A builder of small frequency converters needs a flat braking resistor to screw onto the converter's heat sink. When a motor slows down, its energy flows back and raises the converter's DC voltage. The resistor must turn that energy into heat and pass it to the heat sink, because the closed cabinet's air cannot carry it away. The fitter mounts it with two screws and connects two leads. There is no spare earth terminal, so the case must be earthed through its fixing.

We expect to sell 3,000 a year. The maker is a resistor firm with its own sheet-metal shop. It has no money for a press tool the size of the product, and one fitter builds each unit by hand.

| Item | Target or limit |
| --- | --- |
| Resistance | 1,800 ohms ±10% |
| Duty | 800 V DC for up to 4 s in every 15 s |
| Heat sink | flat, earthed, up to 85 °C |
| Fixing | two M5 screws, 172 mm apart lengthwise and 57.5 mm across; seen from above with the leads to the left, upper left and lower right; up to 6 N·m |
| Room | 220 × 80 × 13 mm, without leads and screw heads |
| Mass with leads | 450 g at most |
| Leads | both from one short end, at least 350 mm free, for 2.1 mm² clamp terminals |
| Pull on a lead | 70 N |
| Insulation, live metal to case | creepage 11.4 mm, set by the converter's insulation rules; 1,500 V AC test |
| Protection | IP20 |
| Factory cost | 15 euros at most |

## Design

## What 800 volts asks for

At 1,800 ohms the resistor takes 800²/1,800 = 356 W while braking, or 95 W averaged over 4 s in 15 s. At the low resistance limit of 1,620 ohms the mean is 105 W. I design for 120 W, which allows 5 s in 15 s at 1,800 ohms.

The other loads are mechanical. An M5 screw at 6 N·m can pull 6/(0.17 × 0.005) ≈ 7,000 N, and a lead may be tugged with 70 N, for which I allow 78 N.

## Getting the heat into the plate

| Question | Option, sized at the brief's limits | Result |
| --- | --- | --- |
| Element | wire on round ceramic cores, 11 mm thick in a 13 mm case | each touches the case along a line only, with air under the rest, so the wire runs much hotter |
| Element | wire wound on a flat card | **chosen**: the whole wound face lies toward the plate |
| Case | extruded aluminium tube, element slid in | 0.2 mm of sliding gap under a 157 × 50 mm winding adds 15,300 W/m² × 0.0002/0.035 ≈ 87 K |
| Case | folded channel and tray, closed in the pressing direction | **chosen**: a spring can shut the gaps |
| Both leads at one end | two interleaved windings | neighbouring turns differ by up to 800 V across little more than 1 mm |
| Both leads at one end | one winding, with an insulated lead returning inside | **chosen**: neighbours differ by 800/164 = 4.9 V |

The case is 195 × 68 × 11.5 mm in 1 mm galvanised steel. Its two shells weigh about 265 g. Filling the allowed room would raise them to about 345 g, and 1.5 mm sheet to about 395 g. Either breaks the mass limit.

## Wire, card and mica

The case's inside is 63.6 mm wide. Creepage on both sides leaves a winding 38 mm wide, and I make it 132 mm long. With 0.1 mm nichrome, 164 turns take 13.07 m, so the resistance is 0.001081 × 13,070/0.00785 = 1,799 ohms. The gap between turns is 0.7 mm, which leaves room for refractory cement. Wire of 0.2 mm would need 52 m. Even on a 157 × 50 mm winding its turns would lie only 0.1 mm apart.

The card is 1 mm mica. A 0.3 mm mica face sheet covers each side, and a 0.5 mm liner separates the element from the base. At 120 W the flux is 120/(132 × 38) = 0.024 W/mm². The lower 0.8 mm of mica, at about 0.3 W/mK, adds 64 K. Half the heat also crosses the card, adding 40 K. The upper runs therefore reach about 190 °C on an 85 °C plate. Air in the dry joints and the pulse may bring that to about 275 °C, an estimate still to be tested. This rules out solder and plastics inside the case.

## Keeping the stack shut

A shallow V of 0.4 mm stainless strip presses on a ceramic fibre pad, which spreads the force over the turns. Bent 1.6 mm beyond its seated shape, at 38 N/mm, it gives 60 N. The stress is (60 × 61/4)/4.3 = 213 MPa. The pad is 5 mm thick, so the 4 mm return lead passes beside it with 1 mm above.

## Screws through a hollow case

Without support, 7 kN would crush the shells together. A steel spacer stands at each screw. Its end face has 54 mm² of contact, so it bears at 130 MPa on average. Its least section, through the rivet holes, is 42 mm² and carries a mean of 167 MPa, against 355 MPa yield. The screw stands about 2 mm off that section's centre, toward the side wall. Bending adds about 7,000 × 2 × 4.8/257 = 260 MPa at that edge, so the peak is at least 430 MPa, above yield. The spacer needs a stronger steel before release; a longer one would cut into the creepage.

The base's walls stop 1 mm below the cover's face, because a 10 mm washer overhangs them. Bare zinc on the underside and the two screws earth the case. Rivets and spacers bond the cover to it.

## Two leads that may be tugged

Each lead is hot crimped in a nickel terminal, which two eyelets hold to the card. The near lead runs to its outlet in one gentle bend. The other loops round the far end and returns beside the pad, on two tacks of cement.

At the end wall each lead passes through a steatite bush and is cemented in its 7 mm well. The pull meets π × 4 × 7 = 88 mm² of braid, or 0.9 MPa at 78 N. The bush passes it to the cover's end wall, not to the terminal.

## How each piece is made

| Piece | Material | Process | What it asks of the shape |
| --- | --- | --- | --- |
| Base, cover | galvanised steel DX51D | turret punch, press brake | bend radius equal to thickness, relief slits; fixing holes drilled after folding |
| Card, 2 liners, 2 face sheets | mica sheet | steel-rule die | flat outlines, rounded corners |
| Winding | nichrome | wound round the card | even pitch, shoulders at both ends |
| 2 terminals | nickel alloy 200 | small progressive die | barrel left open for the lead |
| Pad | ceramic fibre board | sawn from strip | plain rectangle |
| Spring | stainless spring steel 301 | laser, press brake | one bend |
| 2 bushes | steatite | dry pressed, bored green, fired | well straight through |
| 2 cement fills | castable refractory ceramic | poured in place, baked | well open upward |
| 2 spacers | structural steel S355 | sawn, drilled, zinc plated | bar section kept |

At 3,000 a year, standard punches and cheap rule dies suit the large pieces. Only the terminal and bush, both small, get hard tooling.

Bought: four 3 mm eyelets (DIN 7340), four 2.4 mm steel blind rivets (ISO 15979), 14 AWG mica-taped leads with glass braid, and two heat-shrink end sleeves.

## One fitter, no threading through steel

1. Eyelet the terminals to the card, wind it, weld the wire ends and measure the resistance.
2. Cement on both face sheets and bake under a flat weight.
3. Crimp the leads, cut to 430 and 630 mm. The card has windows for the anvil.
4. Cement on the lower liner, slide the bushes up the leads, fill the wells, tack the return lead, add the pad and bake.
5. Lay the cover face down on two pins. Add spacers, spring, upper liner and element. The bushes drop into open slots.
6. Press the base down onto the spacers, set the rivets, dry the unit, shrink the sleeves and test.

## Verdicts

| Target | Verdict |
| --- | --- |
| 1,800 ohms ±10% | met by design at 1,799 ohms; each element is measured |
| 800 V, 4 s in 15 s, plate at 85 °C | to be tested; sized for 120 W against 105 W |
| Fixing pattern | met; 5.8 mm holes |
| 6 N·m | not met as drawn; the spacers' mean stress is 167 MPa, but their load is off-centre and brings the edge to about 430 MPa against 355 MPa yield. To be tested once they are strengthened, as the sheet may settle too |
| Earthing through the fixing | path provided; its resistance to be tested |
| 220 × 80 × 13 mm | met; 195.7 × 69.4 × 11.5 mm over the rivet heads |
| 450 g | met; 395 g |
| Leads | met; one end, about 400 mm free, 2.1 mm² |
| 70 N pull | to be tested |
| 11.4 mm creepage | met narrowly; 11.5 mm at worst, from 1 mm of bare strand to a spacer with all play taken up, so no more strand than that may show |
| 1,500 V AC | to be tested; at least 0.5 mm of mica to the base |
| IP20 | met; openings are slits of about 1 mm |
| 3,000 a year | to be tested in the first lots |
| 15 euros | not costed; material, bought parts and the fitter's time must be added up before release. Served by pre-galvanised sheet, rule dies and five pieces used twice |

I accept some weak spots:

- The thin wire stores little heat, and one break ends the resistor's life.
- A stack error of 0.5 mm changes the spring force by 19 N.
- The spring bows the unmounted base by an estimated 0.1 mm.
- The riveted case cannot be repaired.

One more I do not accept: there is no thermal switch, so protection rests on the converter, and if its brake transistor fails shorted, the resistor may take up to 800²/1,620 = 395 W without pause, 3.3 times its 120 W, and start a fire. I therefore allow the resistor only on a converter whose overload trip senses the resistor's own current and cuts the supply, not just the brake signal, once that current has flowed for 4.5 s in any 15 s. The duty's 4 s still pass, and 395 × 4.5 = 1,778 J stays within the 120 × 15 = 1,800 J I design for. Before release, the trip must be shown to do this with the transistor shorted. Whether the buyer's converter has such a trip is still to be asked.

design.py (build123d, millimetres) builds the pieces and their assembly, and ends with product, the parts list, where each made piece names the folder of its shop programs. Its other words: bodies: what moves as one, the first standing still; joins: how the copies of a body hold; flexible: thin and springy; order: each copy with the way it comes from, and how far; stands: false if it is held, hung or bolted down; mounted: what a wall, door or bench holds; set: formed after fitting; part_of: the larger machine; in_place: wound, tied or threaded where it sits; yearly: how many are made in a year; spec: the ratings, loads, sizes and flows of such a product; tools: tool points with their payload; harnesses: wires and cables with their ends, holds and runs, cut to length.

FILE: design.py
"""Flat pack braking resistor, 1800 ohm, 120 W: a wound mica card clamped in a folded steel case."""
from math import hypot, pi

from build123d import *


# Case
LENGTH, WIDTH, HEIGHT = 195, 68, 11.5
SHEET, BEND_R, CORNER_R = 1, 1, 1.5
RELIEF = 1  # the cover's corner gaps are slits that a punch can cut
FOLD = BEND_R + SHEET
WALL_H = 10.5
SHELL_GAP = 0.2
COVER_W = WIDTH - 2 * (SHEET + SHELL_GAP)
END_FLANGE_H = 10.2
SIDE_FLANGE_H = 9.8
FIX_D, FIX_ALONG, FIX_ACROSS = 5.8, 172, 57.5  # ISO 273 coarse holes for two M5 screws, which also earth the case
FIX_HOLES = [(-FIX_ALONG / 2, FIX_ACROSS / 2), (FIX_ALONG / 2, -FIX_ACROSS / 2)]
FIX_TORQUE, FIX_PRELOAD = 6, 7000  # N m and N at most, on ISO 7089 washers
LOCK_X, LOCK_Z = 91.3, HEIGHT / 2  # in the walls: rivets at the far end, locating dimples at the lead end
DIMPLE_D, DIMPLE_H = 3, 0.6
SEAT_D = 4  # notches in the cover that take the dimples
EAR_W, EAR_H, EAR_Y = 7, 9.5, 27.5  # the base's ears, riveted to the cover's lead end
EAR_X = LENGTH / 2 - SHEET - SHELL_GAP
EAR_ROOT_X = EAR_X - FOLD - RELIEF / 2
RIVET_D, RIVET_BORE, RIVET_HEAD_D, RIVET_HEAD_H = 2.4, 1.5, 5, 0.7  # ISO 15979 blind rivet
RIVET_HOLE, RIVET_CLEARANCE_HOLE = 2.6, 2.9  # in the inner sheet, and under the head
RIVET_SET_L, RIVET_BULB_D, RIVET_BULB_H = 4.6, 3.6, 1.5

# Spacers of round-edged flat bar that carry the fixing screws' load from cover to base
SPACER_L, SPACER_W, SPACER_H = 13, 8, HEIGHT - 2 * SHEET
SPACER_PLAY = 0.3
SPACER_X = EAR_X - FOLD - SPACER_PLAY - SPACER_L / 2
SPACER_BORE, TAIL_HOLE, TAIL_DEPTH = 6, 3.9, 3
BORE_AT = (FIX_ALONG / 2 - SPACER_X, EAR_Y - FIX_ACROSS / 2)

# Mica and pad
LINER_T, FACE_T, CARD_T = 0.5, 0.3, 1
MICA_PLAY, LINER_PLAY, MICA_R = 0.3, 0.7, 0.5
MICA_W = COVER_W - 2 * (SHEET + MICA_PLAY)
FACE_L = 2 * (SPACER_X - MICA_PLAY) - SPACER_L  # between the spacers
TONGUE_W = 2 * (EAR_Y - MICA_PLAY) - SPACER_W
CREEPAGE = 11.5  # from live metal to earth; 800 V asks for 11.4
EDGE_ROOM = 1  # for the turns, round the card's edges
WOUND_L, WOUND_W = 132, MICA_W - 2 * (CREEPAGE + EDGE_ROOM)
TAG_GAP = 2  # from the end turns to the terminals
WAIST_L = WOUND_L + TAG_GAP
WINDOW_L, WINDOW_W, WINDOW_SHIFT = 15, 6.5, 4.5  # along each barrel, for the crimp's anvil and the braid
PAD_W, PAD_T = 42, 5

# Pressure spring that keeps the heat path tight
SPRING_W, SPRING_T, SPRING_R = 61, 0.4, 2
SPRING_FREE = 6  # degrees further than it sits: 1.6 of preload at 38 N a mm

# Leads: heater wire, bought with its glass braid on
LEAD_WIRE, LEAD_BRAID = "AWG14 nickel-plated mica-taped 1000 V 450 C white", "brown glass braid"
LEAD_D, LEAD_Y, LEAD_PULL = 4, 16.5, 78
SLEEVE_D, SLEEVE_L = 4.8, 22
OPEN_BORE, CORE_D = 2.3, 1.6  # the barrel for 14 AWG strands, as stamped and as crimped

# Flag terminals and DIN 7340 eyelets
TAG_T, TAG_W, TAG_L, TAG_R = 0.6, 7, 17, 0.5
TAG_X = WOUND_L / 2 + TAG_GAP + TAG_W / 2
BARREL_L, BARREL_ANGLE = 5, 300
FLAG_L, FLAG_SKEW = 4, 15  # the flag leans, so that the near barrel aims at its bush and the far one into its loop
BARREL = Pos(0, TAG_L / 2) * Rot(Z=-FLAG_SKEW) * Pos(0, FLAG_L)
EYELET_D, EYELET_WALL, EYELET_HEAD_D, EYELET_HOLE, EYELET_PITCH = 3, 0.3, 4.5, 3.1, 8
EYELETS = [(i * TAG_X, j * EYELET_PITCH / 2) for i in (-1, 1) for j in (-1, 1)]

# Winding of NiCr 80/20 wire
WIRE_D, TURNS, WIRE_LAP = 0.1, 164, 6
RESISTIVITY = 1.081e-3  # ohm mm
STEP_R = TAG_T / 2  # two such bends lead each end up onto its terminal
BOW_R = TAG_GAP - 2 * STEP_R
PITCH = WOUND_L / TURNS
COIL_H = CARD_T + WIRE_D
EDGE_R = hypot(COIL_H, PITCH / 2) / 2
OHMS = RESISTIVITY * 2 * TURNS * (WOUND_W + pi * EDGE_R) / (pi * WIRE_D**2 / 4)
VOLTS, WATTS = 800, 120  # the link's voltage while the chopper is on; mean power
PULSE_WATTS = VOLTS**2 / OHMS
AMPS = round((WATTS / OHMS) ** 0.5, 2)  # rms

# Lead bushes, and the wells in which the leads are cemented
BUSH_L, BUSH_W, BUSH_H, BUSH_R = 10, 11, 6.7, 1
BUSH_BORE, BUSH_MOUTH_R, BUSH_NECK_L, BUSH_NECK_W, SLOT_W = 4.3, 0.8, 1.5, 6.5, 7.1
BUSH_X = SHEET - LENGTH / 2
WELL_L, WELL_W, CEMENT_H = 7, 8, 6.6

# Heights of the undersides in the stack, and of the leads' axes
LOW_FACE_Z = SHEET + LINER_T
CARD_Z = LOW_FACE_Z + FACE_T + WIRE_D
TAG_Z = CARD_Z + CARD_T
TOP_FACE_Z = TAG_Z + WIRE_D
PAD_Z = TOP_FACE_Z + FACE_T
TOP_LINER_Z = PAD_Z + PAD_T
SPRING_Z = TOP_LINER_Z + LINER_T
SPRING_RISE = HEIGHT - SHEET - SPRING_T - SPRING_Z
LEAD_Z = TAG_Z + LEAD_D / 2
BARREL_Z = TAG_Z + TAG_T + CORE_D / 2
RETURN_Z = PAD_Z + LEAD_D / 2

# The front lead loops round the far terminal and returns beside the pad, on two tacks of cement
RETURN_Y, TACK_X = -25, 60
LOOP = [(x, y, RETURN_Z) for x, y in ((86, 5), (89, -6), (81, -19))]
BACK_RUN, LOOP_RUN, FRONT_RUN = 18, 61, 33  # lengths: barrel to well; barrel to far tack; near tack to well
OUT = (-1, 0, 0)

ROUTE_STEPS = 60
FRONT_ROUTE = [(-107, -10, 4), (-115, 1, 3), (-122, 19, 3), (-126, 42, 4), (-126, 70, 6.5), (-133, 100, 6.5),
               (-128, 134, 6), (-107, 169, 2.5), (-76, 185, 2), (-38, 167, 2), (-16, 155, 2), (7, 150, 2), (30, 142, 4),
               (56, 138, 7)]
BACK_ROUTE = [(-106, 21, 4), (-113, 31, 3), (-119, 58, 2), (-131, 87, 2), (-135, 120, 2), (-118, 165, 2),
              (-88, 192, 2), (-66, 200, 2), (-40, 194, 2), (-10, 182, 2), (36, 155, 2), (66, 137, 2.4)]
FRONT_TIP, BACK_TIP = Location(FRONT_ROUTE[-1], (0, 0, 8)), Location(BACK_ROUTE[-1], (0, 0, -21))

UP = (Align.CENTER, Align.MIN)


def channel(width, height):
    """Section of a folded U, the outside of its web on the x axis."""
    with BuildSketch() as section:
        Rectangle(width, height, align=UP)
        fillet(section.vertices().group_by(Axis.Y)[0], FOLD)
        with Locations((0, SHEET)):
            Rectangle(width - 2 * SHEET, height, align=UP, mode=Mode.SUBTRACT)
        fillet(section.vertices().group_by(Axis.Y)[1], BEND_R)
    return section.sketch


def arch(width, foot_z):
    """Round above the lead's axis, straight down to its foot below it."""
    with BuildSketch() as section:
        Circle(width / 2)
        split(bisect_by=Plane.XZ, keep=Keep.BOTTOM)
        Rectangle(width, LEAD_Z - foot_z, align=(Align.CENTER, Align.MAX))
    return section.sketch


def mica_outline(play):
    """Fills the cover, but for the corners where spacers, ears and rivet tails stand."""
    with BuildSketch() as outline:
        Rectangle(LENGTH - 2 * (SHEET + play), TONGUE_W)
        Rectangle(FACE_L, COVER_W - 2 * (SHEET + play))
    return outline.sketch


def barrel_angle(bore):
    """How far the terminal's tab reaches round a bore."""
    return BARREL_ANGLE * (CORE_D + TAG_T) / (bore + TAG_T)


def make_base():
    with BuildPart() as base:
        with BuildSketch(Plane.YZ):
            add(channel(WIDTH, WALL_H))
        extrude(amount=LENGTH / 2, both=True)
        fillet(base.edges().filter_by(Axis.Y).group_by(Axis.Z)[-1], CORNER_R)
        for y in (-EAR_Y, EAR_Y):  # ears between relief slits
            with Locations((-EAR_ROOT_X, y)):
                Box(EAR_H, EAR_W + 2 * RELIEF, SHEET, align=(Align.MAX, *UP), mode=Mode.SUBTRACT)
            with BuildSketch(Plane.XZ.offset(-y)):
                add(channel(2 * EAR_X, EAR_H))
                split(bisect_by=Plane.YZ.offset(-EAR_ROOT_X), keep=Keep.BOTTOM)
            extrude(amount=EAR_W / 2, both=True)
            with Locations(Location((-EAR_X, y, LOCK_Z), (0, -90, 0))):
                Hole(RIVET_HOLE / 2, SHEET)
        with Locations(*FIX_HOLES):
            Hole(FIX_D / 2)
        with Locations(Location((LOCK_X, 0, LOCK_Z), (90, 0, 0))):
            Hole(RIVET_CLEARANCE_HOLE / 2)
        for side in (-1, 1):
            wall = Plane((-LOCK_X, side * WIDTH / 2, LOCK_Z), z_dir=(0, -side, 0))
            for face, mode in ((wall.offset(SHEET), Mode.ADD), (wall, Mode.SUBTRACT)):
                with Locations(face.offset(DIMPLE_H / 2)):
                    Cone(DIMPLE_D / 2 + DIMPLE_H, DIMPLE_D / 2, DIMPLE_H, mode=mode)
    return base.part


def make_cover():
    """Its face lies at z = 0, the flanges point down."""
    with BuildPart() as cover:
        with BuildSketch(Plane.XZ):
            add(channel(LENGTH, END_FLANGE_H), rotation=180)
        extrude(amount=COVER_W / 2, both=True)
        fillet(cover.edges().filter_by(Axis.X).group_by(Axis.Z)[0], CORNER_R)
        with GridLocations(0, COVER_W, 1, 2):
            Box(LENGTH - 2 * FOLD, 2 * FOLD, HEIGHT, mode=Mode.SUBTRACT)
        with BuildSketch(Plane.YZ):
            add(channel(COVER_W, SIDE_FLANGE_H), rotation=180)
        extrude(amount=LENGTH / 2 - FOLD - RELIEF, both=True)
        with Locations(*FIX_HOLES):
            Hole(FIX_D / 2)
        with Locations(Location((LOCK_X, 0, LOCK_Z - HEIGHT), (90, 0, 0))):
            Hole(RIVET_HOLE / 2)
        with BuildSketch(Plane.XZ):  # seats for the dimples
            with Locations((SEAT_D / 2 - LOCK_X, SEAT_D / 2 + LOCK_Z - HEIGHT)):
                Rectangle(SEAT_D / 2 + LENGTH / 2 - FOLD - LOCK_X, HEIGHT, align=Align.MAX)
            fillet(vertices().sort_by(Axis((0, 0, 0), (1, 1, 0)))[-1], SEAT_D / 2)
        extrude(amount=WIDTH / 2, both=True, mode=Mode.SUBTRACT)
        with BuildSketch(Plane.YZ.offset(-LENGTH / 2)):  # slots for the bushes, holes for the rivets
            with Locations((-LEAD_Y, LEAD_Z - HEIGHT), (LEAD_Y, LEAD_Z - HEIGHT)):
                add(arch(SLOT_W, SHEET))
            with Locations((-EAR_Y, LOCK_Z - HEIGHT), (EAR_Y, LOCK_Z - HEIGHT)):
                Circle(RIVET_CLEARANCE_HOLE / 2)
        extrude(amount=SHEET, mode=Mode.SUBTRACT)
    return cover.part


def make_liner():
    """Lies between the bends, unbroken over and under all that is live."""
    with BuildPart() as liner:
        with BuildSketch() as outline:
            add(mica_outline(LINER_PLAY))
            fillet(outline.vertices(), MICA_R)
        extrude(amount=LINER_T)
    return liner.part


def make_card():
    """Its lead end backs the bushes."""
    with BuildPart() as card:
        with BuildSketch() as outline:
            add(mica_outline(MICA_PLAY))
            split(bisect_by=Plane.YZ.offset(BUSH_X + BUSH_L))
            with GridLocations(0, MICA_W, 1, 2):  # the waist keeps the turns in place
                Rectangle(WAIST_L, MICA_W - WOUND_W, mode=Mode.SUBTRACT)
            with Locations(*[Pos(end * TAG_X) * BARREL * Pos(end * WINDOW_SHIFT) for end in (-1, 1)]):
                Rectangle(WINDOW_L, WINDOW_W, mode=Mode.SUBTRACT)
            fillet(outline.vertices(), MICA_R)
        extrude(amount=CARD_T)
        with Locations(*EYELETS):
            Hole(EYELET_HOLE / 2)
    return card.part


def make_face_sheet():
    """Covers the turns; its notches give room to the terminals above and the eyelets' heads below."""
    with BuildPart() as sheet:
        with BuildSketch() as outline:
            Rectangle(FACE_L, MICA_W)
            with GridLocations(FACE_L, 0, 2, 1):
                Rectangle(FACE_L - WAIST_L, TONGUE_W, mode=Mode.SUBTRACT)
            fillet(outline.vertices(), MICA_R)
        extrude(amount=FACE_T)
    return sheet.part


def make_winding():
    """A flat helix; each end laps onto a terminal, between its eyelets. The upper runs lie at z = 0."""
    edge = WOUND_W / 2
    with BuildLine() as wrap:  # round the back edge, under the card and up round the front edge
        down = TangentArc((0, edge, 0), (PITCH / 2, edge, -COIL_H), tangent=(0, 1, 0))
        under = Line(down @ 1, down @ 1 - (0, WOUND_W, 0))
        up = TangentArc(under @ 1, (PITCH, -edge, 0), tangent=(0, -1, 0))
    over = Line(up @ 1, up @ 1 + (0, WOUND_W, 0))
    with BuildPart() as winding:
        with BuildLine() as path:
            add([Pos(n * PITCH) * wrap.line for n in range(TURNS)])
            add([Pos(n * PITCH) * over for n in range(TURNS - 1)])
            for x, way in ((-TAG_GAP, 1), (WOUND_L + TAG_GAP, -1)):
                lap = Line((x - way * WIRE_LAP, 0, TAG_T), (x, 0, TAG_T))
                drop = TangentArc(lap @ 1, lap @ 1 + (way * STEP_R, 0, -STEP_R), tangent=lap % 1)
                land = TangentArc(drop @ 1, drop @ 1 + (way * STEP_R, 0, -STEP_R), tangent=drop % 1)
                bow = TangentArc(land @ 1, land @ 1 + (way * BOW_R, way * BOW_R, 0), tangent=land % 1)
                Line(bow @ 1, (x + way * TAG_GAP, way * edge, 0))
        with BuildSketch(Plane((-TAG_GAP - WIRE_LAP, 0, TAG_T), z_dir=(1, 0, 0))):
            Circle(WIRE_D / 2)
        sweep(path=path.wire())
    return winding.part


def make_terminal(bore=CORE_D):
    """As hot crimped on the strands; it leaves the die as an open C."""
    with BuildPart() as terminal:
        with BuildSketch() as outline:
            Rectangle(TAG_W, TAG_L)
            fillet(outline.vertices().group_by(Axis.Y)[-1], TAG_R)
            with Locations(BARREL):
                Rectangle(BARREL_L, FLAG_L + BARREL_L / 2, align=(Align.CENTER, Align.MAX))
        extrude(amount=TAG_T)
        with GridLocations(0, EYELET_PITCH, 1, 2):
            Hole(EYELET_HOLE / 2)
        with BuildSketch(BARREL * Rot(X=90)):
            Rectangle(BARREL_L, TAG_T, align=UP)
        revolve(axis=(BARREL * Pos(Z=TAG_T + bore / 2)).x_axis, revolution_arc=barrel_angle(bore))
    return terminal.part


def make_pad():
    """Rigid board that spreads the spring's force over the turns, and keeps their heat from it."""
    with BuildPart() as pad:
        with BuildSketch():
            Rectangle(WAIST_L, PAD_W)
        extrude(amount=PAD_T)
    return pad.part


def make_spring():
    """A shallow V between the spacers: its edges sit in the cover's bends, its ridge presses the stack on the base."""
    with BuildPart() as spring:
        with BuildSketch(Plane.YZ):
            with BuildLine():
                FilletPolyline((-SPRING_W / 2, SPRING_RISE), (0, 0), (SPRING_W / 2, SPRING_RISE),
                               radius=SPRING_R + SPRING_T)
                offset(amount=SPRING_T, side=Side.LEFT)
            make_face()
        extrude(amount=FACE_L / 2, both=True)
    return spring.part


def make_bush():
    """Stands on the liner, between the end wall and the card; the lead's axis is x."""
    with BuildPart() as bush:
        with BuildSketch(Plane((BUSH_L / 2, 0, LOW_FACE_Z - LEAD_Z))):
            RectangleRounded(BUSH_L, BUSH_W, BUSH_R)
            RectangleRounded(WELL_L, WELL_W, BUSH_R, mode=Mode.SUBTRACT)
        extrude(amount=BUSH_H)
        with BuildSketch(Plane.YZ):
            add(arch(BUSH_NECK_W, LOW_FACE_Z))
        extrude(amount=-BUSH_NECK_L)
        with Locations(Plane.YZ):
            Hole(BUSH_BORE / 2)
        for end in (0, -1):  # bell mouths: the lead bends over the outer one, and is threaded in at the inner
            fillet(bush.faces().sort_by(Axis.X)[end].inner_wires().edges(), BUSH_MOUTH_R)
    return bush.part


def make_lead_cement():
    """Fills the bush's well and keys into the braid: pull, push and twist of the lead end here."""
    with BuildPart() as cement:
        with BuildSketch(Plane((BUSH_L / 2, 0, LOW_FACE_Z - LEAD_Z))):
            RectangleRounded(WELL_L, WELL_W, BUSH_R)
        extrude(amount=CEMENT_H)
        with Locations(Plane.YZ):
            Hole(LEAD_D / 2)
    return cement.part


def make_spacer():
    """A block in the case's corner; the screw's bore opens toward the side wall, which leaves no room for more."""
    with BuildPart() as spacer:
        with BuildSketch(Plane.YZ):
            RectangleRounded(SPACER_W, SPACER_H, BEND_R)
        extrude(amount=SPACER_L / 2, both=True)
        with Locations(BORE_AT):
            Hole(SPACER_BORE / 2)
        with Locations(Location((LOCK_X - SPACER_X, 0, 0), (90, 0, 0))):  # for the tail of the wall's rivet
            Hole(TAIL_HOLE / 2)
        with Locations(Plane.YZ.offset(SPACER_L / 2)):  # or of the ear's
            Hole(TAIL_HOLE / 2, TAIL_DEPTH)
    return spacer.part


def make_eyelet():
    grip = CARD_T + TAG_T
    with BuildPart() as eyelet:
        Cylinder(EYELET_D / 2, grip)
        with Locations(*[(0, 0, side * (grip + EYELET_WALL) / 2) for side in (-1, 1)]):
            Cylinder(EYELET_HEAD_D / 2, EYELET_WALL)
        Hole(EYELET_D / 2 - EYELET_WALL)
    return eyelet.part


def make_rivet():
    """As set: the head bears at z = 0, the bulb behind the inner sheet."""
    with BuildPart() as rivet:
        with BuildSketch():
            Circle(RIVET_HEAD_D / 2)
        extrude(amount=RIVET_HEAD_H)
        fillet(rivet.edges().sort_by(Axis.Z)[-1], 0.8 * RIVET_HEAD_H)
        with BuildSketch():
            Circle(RIVET_D / 2)
        extrude(amount=-RIVET_SET_L)
        with BuildSketch(Plane.XY.offset(-2 * SHEET - SHELL_GAP)):
            Circle(RIVET_BULB_D / 2)
        extrude(amount=-RIVET_BULB_H)
        Hole(RIVET_BORE / 2)
    return rivet.part


def make_sleeve():
    with BuildPart() as sleeve:
        with BuildSketch(Plane.YZ):
            Circle(SLEEVE_D / 2)
            Circle(LEAD_D / 2, mode=Mode.SUBTRACT)
        extrude(amount=SLEEVE_L)
    return sleeve.part


def lead(name, net, n, end, inside, route, tip, tacks=()):
    """From the terminal at that end of the card, through its bush, to a cut end for the converter's screw terminal."""
    y, way, cement, sleeve = -end * LEAD_Y, tip.x_axis.direction, f"Lead cement-{n}", f"End sleeve-{n}"
    mouth = Pos(end * TAG_X, 0, BARREL_Z) * BARREL * Pos(end * BARREL_L / 2)
    lie = Spline((BUSH_X - BUSH_NECK_L, y, LEAD_Z), *route, tangents=(OUT, way), tangent_scalars=(1, 1))
    outside = [round(BUSH_L / 2 + BUSH_NECK_L + lie.length + SLEEVE_L / 2),
               *[list(lie @ (i / ROUTE_STEPS)) for i in range(ROUTE_STEPS + 1)]]
    return {
        "name": name, "after": "Face sheet-1",
        "ends": {  # a hot crimp: welding electrodes close the barrel on the strands
            "barrel": {"on": f"Terminal-{n}", "by": "weld", "at": list(mouth.position),
                       "out": list(end * mouth.x_axis.direction)},
            "converter": {"by": "open", "at": list(tip.position + SLEEVE_L * way), "out": list(-way)}},
        "holds": {
            **{tack: {"by": "glue", "on": "Face sheet-2", "at": (x, RETURN_Y, RETURN_Z), "along": OUT, "after": cement}
               for tack, x in tacks},  # the wells' refractory cement, baked with them
            "well": {"by": cement, "at": (BUSH_X + BUSH_L / 2, y, LEAD_Z), "along": OUT, "after": cement},
            "sleeve": {"by": sleeve, "at": list(tip.position + SLEEVE_L / 2 * way), "along": list(way),
                       "after": sleeve}},
        "runs": [{"via": ["barrel", *inside, "well"], "cover": LEAD_BRAID},
                 {"via": ["well", *outside, "sleeve"], "cover": LEAD_BRAID, "dressed": True},
                 {"via": ["sleeve", SLEEVE_L / 2, "converter"], "cover": LEAD_BRAID}],
        "wires": [[net, "barrel.1", "converter.1", LEAD_WIRE, AMPS]]}


if __name__ == "__main__":
    liner, face_sheet, terminal, spacer = make_liner(), make_face_sheet(), make_terminal(), make_spacer()
    eyelet, bush, cement, rivet, sleeve = make_eyelet(), make_bush(), make_lead_cement(), make_rivet(), make_sleeve()
    assembly = Compound(children=[
        Location((0, 0, 0)) * make_base(),  # Base-1
        Location((0, 0, HEIGHT)) * make_cover(),  # Cover-1
        *[Location((0, 0, z)) * liner for z in (SHEET, TOP_LINER_Z)],  # Liner
        *[Location((0, 0, z)) * face_sheet for z in (LOW_FACE_Z, TOP_FACE_Z)],  # Face sheet
        Location((0, 0, CARD_Z)) * make_card(),  # Card-1
        Location((-WOUND_L / 2, 0, TAG_Z + WIRE_D / 2)) * make_winding(),  # Resistance winding-1
        *[Location((x, 0, TAG_Z)) * terminal for x in (-TAG_X, TAG_X)],  # Terminal
        *[Location((*at, CARD_Z + (CARD_T + TAG_T) / 2)) * eyelet for at in EYELETS],  # Eyelet
        Location((0, 0, PAD_Z)) * make_pad(),  # Pressure pad-1
        Location((0, 0, SPRING_Z)) * make_spring(),  # Pressure spring-1
        *[Location((BUSH_X, y, LEAD_Z)) * bush for y in (LEAD_Y, -LEAD_Y)],  # Lead bush
        *[Location((BUSH_X, y, LEAD_Z)) * cement for y in (LEAD_Y, -LEAD_Y)],  # Lead cement
        *[Rot(Z=turn) * Location((SPACER_X, -EAR_Y, LOCK_Z)) * spacer for turn in (180, 0)],  # Spacer
        *[Location((LOCK_X, s * WIDTH / 2, LOCK_Z), (-90 * s, 0, 0)) * rivet for s in (-1, 1)],  # Blind rivet
        *[Location((-LENGTH / 2, y, LOCK_Z), (0, -90, 0)) * rivet for y in (-EAR_Y, EAR_Y)],  # Blind rivet
        *[tip * sleeve for tip in (BACK_TIP, FRONT_TIP)],  # End sleeve
    ])

ABOVE, BELOW = {"from": [0, 0, 1], "travel": 20}, {"from": [0, 0, -1], "travel": 20}
product = {
    "name": "Flat pack braking resistor",
    "yearly": 3000,
    "pieces": {
        "Base": {"folder": "base", "material": "galvanised steel DX51D", "finish": "zinc steel"},
        "Cover": {"folder": "cover", "material": "galvanised steel DX51D", "finish": "zinc steel"},
        "Liner": {"folder": "liner", "material": "mica sheet", "finish": "#b9ab8c mica"},
        "Face sheet": {"folder": "face_sheet", "material": "mica sheet", "finish": "#b9ab8c mica"},
        "Card": {"folder": "card", "material": "mica sheet", "finish": "#b9ab8c mica"},
        "Resistance winding": {"folder": "winding", "material": "nichrome", "finish": "stainless steel",
                               "flexible": True},
        "Terminal": {"folder": "terminal", "material": "nickel alloy 200", "finish": "nickel", "set": True},
        "Pressure pad": {"folder": "pad", "material": "ceramic fibre board", "finish": "white ceramic"},
        "Pressure spring": {"folder": "spring", "material": "stainless spring steel 301", "finish": "stainless steel",
                            "flexible": True},
        "Lead bush": {"folder": "bush", "material": "ceramic steatite", "finish": "#e6dfcc ceramic"},
        "Lead cement": {"folder": "lead_cement", "material": "castable refractory ceramic",
                        "finish": "#d8d4c8 ceramic"},
        "Spacer": {"folder": "spacer", "material": "structural steel S355", "finish": "zinc steel"},
        "Eyelet": {"bought": "tubular rivet DIN 7340 A 3 x 0.3 x 3.5, nickel-plated steel", "material": "steel",
                   "finish": "nickel", "grams": 0.1, "set": True},
        "Blind rivet": {"bought": "blind rivet ISO 15979 2.4 x 6, steel", "material": "steel",
                        "finish": "zinc steel", "grams": 0.3, "set": True},
        "End sleeve": {"bought": "heat-shrink sleeve 6.4 / 3.2 x 22", "material": "polyolefin",
                       "finish": "#3c3a35 rubber", "grams": 0.2},
    },
    "bodies": {"case": ["Base-1"]},
    "joins": [
        # refractory cement, baked under a flat weight: it fills the room between the turns and makes the element one
        *[[copy, "Card-1", "glue"] for copy in ("Resistance winding-1", "Face sheet-1", "Face sheet-2")],
        ["Liner-1", "Face sheet-1", "glue"], ["Pressure pad-1", "Face sheet-2", "glue"],
        *[[f"Lead cement-{n}", copy, "glue"] for n in (1, 2) for copy in (f"Lead bush-{n}", "Liner-1")],
        # spot welds, made from one side with parallel-gap electrodes
        ["Resistance winding-1", "Terminal-1", "weld"], ["Resistance winding-1", "Terminal-2", "weld"],
    ],
    "harnesses": [
        lead("Back lead", "DC+", 1, -1, [BACK_RUN], BACK_ROUTE, BACK_TIP),
        lead("Front lead", "BR", 2, 1, [LOOP_RUN, *LOOP, "far tack", 2 * TACK_X, "near tack", FRONT_RUN],
             FRONT_ROUTE, FRONT_TIP, tacks=[("far tack", TACK_X), ("near tack", -TACK_X)]),
    ],
    "order": [
        {"group": "element", "steps": [
            {"put": ["Card-1"]},
            {"put": ["Terminal-1", "Terminal-2"], **ABOVE},
            {"put": ["Eyelet-1", "Eyelet-2", "Eyelet-3", "Eyelet-4"], **BELOW},
            {"put": ["Resistance winding-1"], "in_place": "wound"},
            {"put": ["Face sheet-2"], **ABOVE},
            {"put": ["Face sheet-1"], **BELOW},  # then the leads are crimped, the anvil in the card's windows
            {"put": ["Liner-1"], **BELOW},
            {"put": ["Lead bush-1", "Lead bush-2"], "from": OUT, "travel": 20},  # along the leads
            {"put": ["Lead cement-1", "Lead cement-2"], "in_place": "poured"},  # and the front lead is tacked down
            {"put": ["Pressure pad-1"], **ABOVE},
        ]},
        {"put": ["Cover-1"]},  # it is filled lying on its face, on two pins through the fixing holes
        {"put": ["Spacer-1", "Spacer-2"], **BELOW},
        {"put": ["Pressure spring-1"], **BELOW},
        {"put": ["Liner-2"], **BELOW},
        {"put": ["@element"], **BELOW},  # slots and spacers guide it before the spring is pressed
        {"put": ["Base-1"], **BELOW},  # straight down the pins, and held on the spacers until it is riveted
        {"put": ["Blind rivet-3", "Blind rivet-4"], "from": OUT, "travel": 20},
        {"put": ["Blind rivet-1"], "from": [0, -1, 0], "travel": 20},
        {"put": ["Blind rivet-2"], "from": [0, 1, 0], "travel": 20},
        {"put": ["End sleeve-1"], "from": list(BACK_TIP.x_axis.direction), "travel": 30},
        {"put": ["End sleeve-2"], "from": list(FRONT_TIP.x_axis.direction), "travel": 30},
    ],
    "stands": False,
    "mounted": ["Base-1"],
    "part_of": "frequency converter",
    "spec": {
        # ratings on a plate at 85 C at most; the converter gives fuse, overload trip and earth
        "ohms": round(OHMS), "volts": VOLTS, "amps": AMPS, "hz": 0, "ka": 5, "watts": WATTS, "watts_lost": WATTS,
        "pulse_watts": round(PULSE_WATTS), "pulse_seconds": 5, "cycle_seconds": 15,
        "cooling": "conduction to the mounting plate", "ip": 20, "grams": 395,  # with the leads
        "hot": {"Resistance winding-1": 275},
        "mates": [["Base-1", f"holes {hypot(FIX_ALONG, FIX_ACROSS):.1f}"]],  # two M5 screws on the diagonal
        "screw_newton_metres": FIX_TORQUE,
        "swap": {"pull": [0, 0, 1], "grip": "Base-1", "release": "two M5 screws", "live": False, "tools": True},
        "loads": [*[{"on": f"{piece}-{n}", "newtons": LEAD_PULL, "way": OUT}
                    for piece in ("Lead cement", "Terminal") for n in (1, 2)],
                  *[{"on": f"Spacer-{n}", "newtons": FIX_PRELOAD, "way": [0, 0, -1]} for n in (1, 2)]],
    },
}
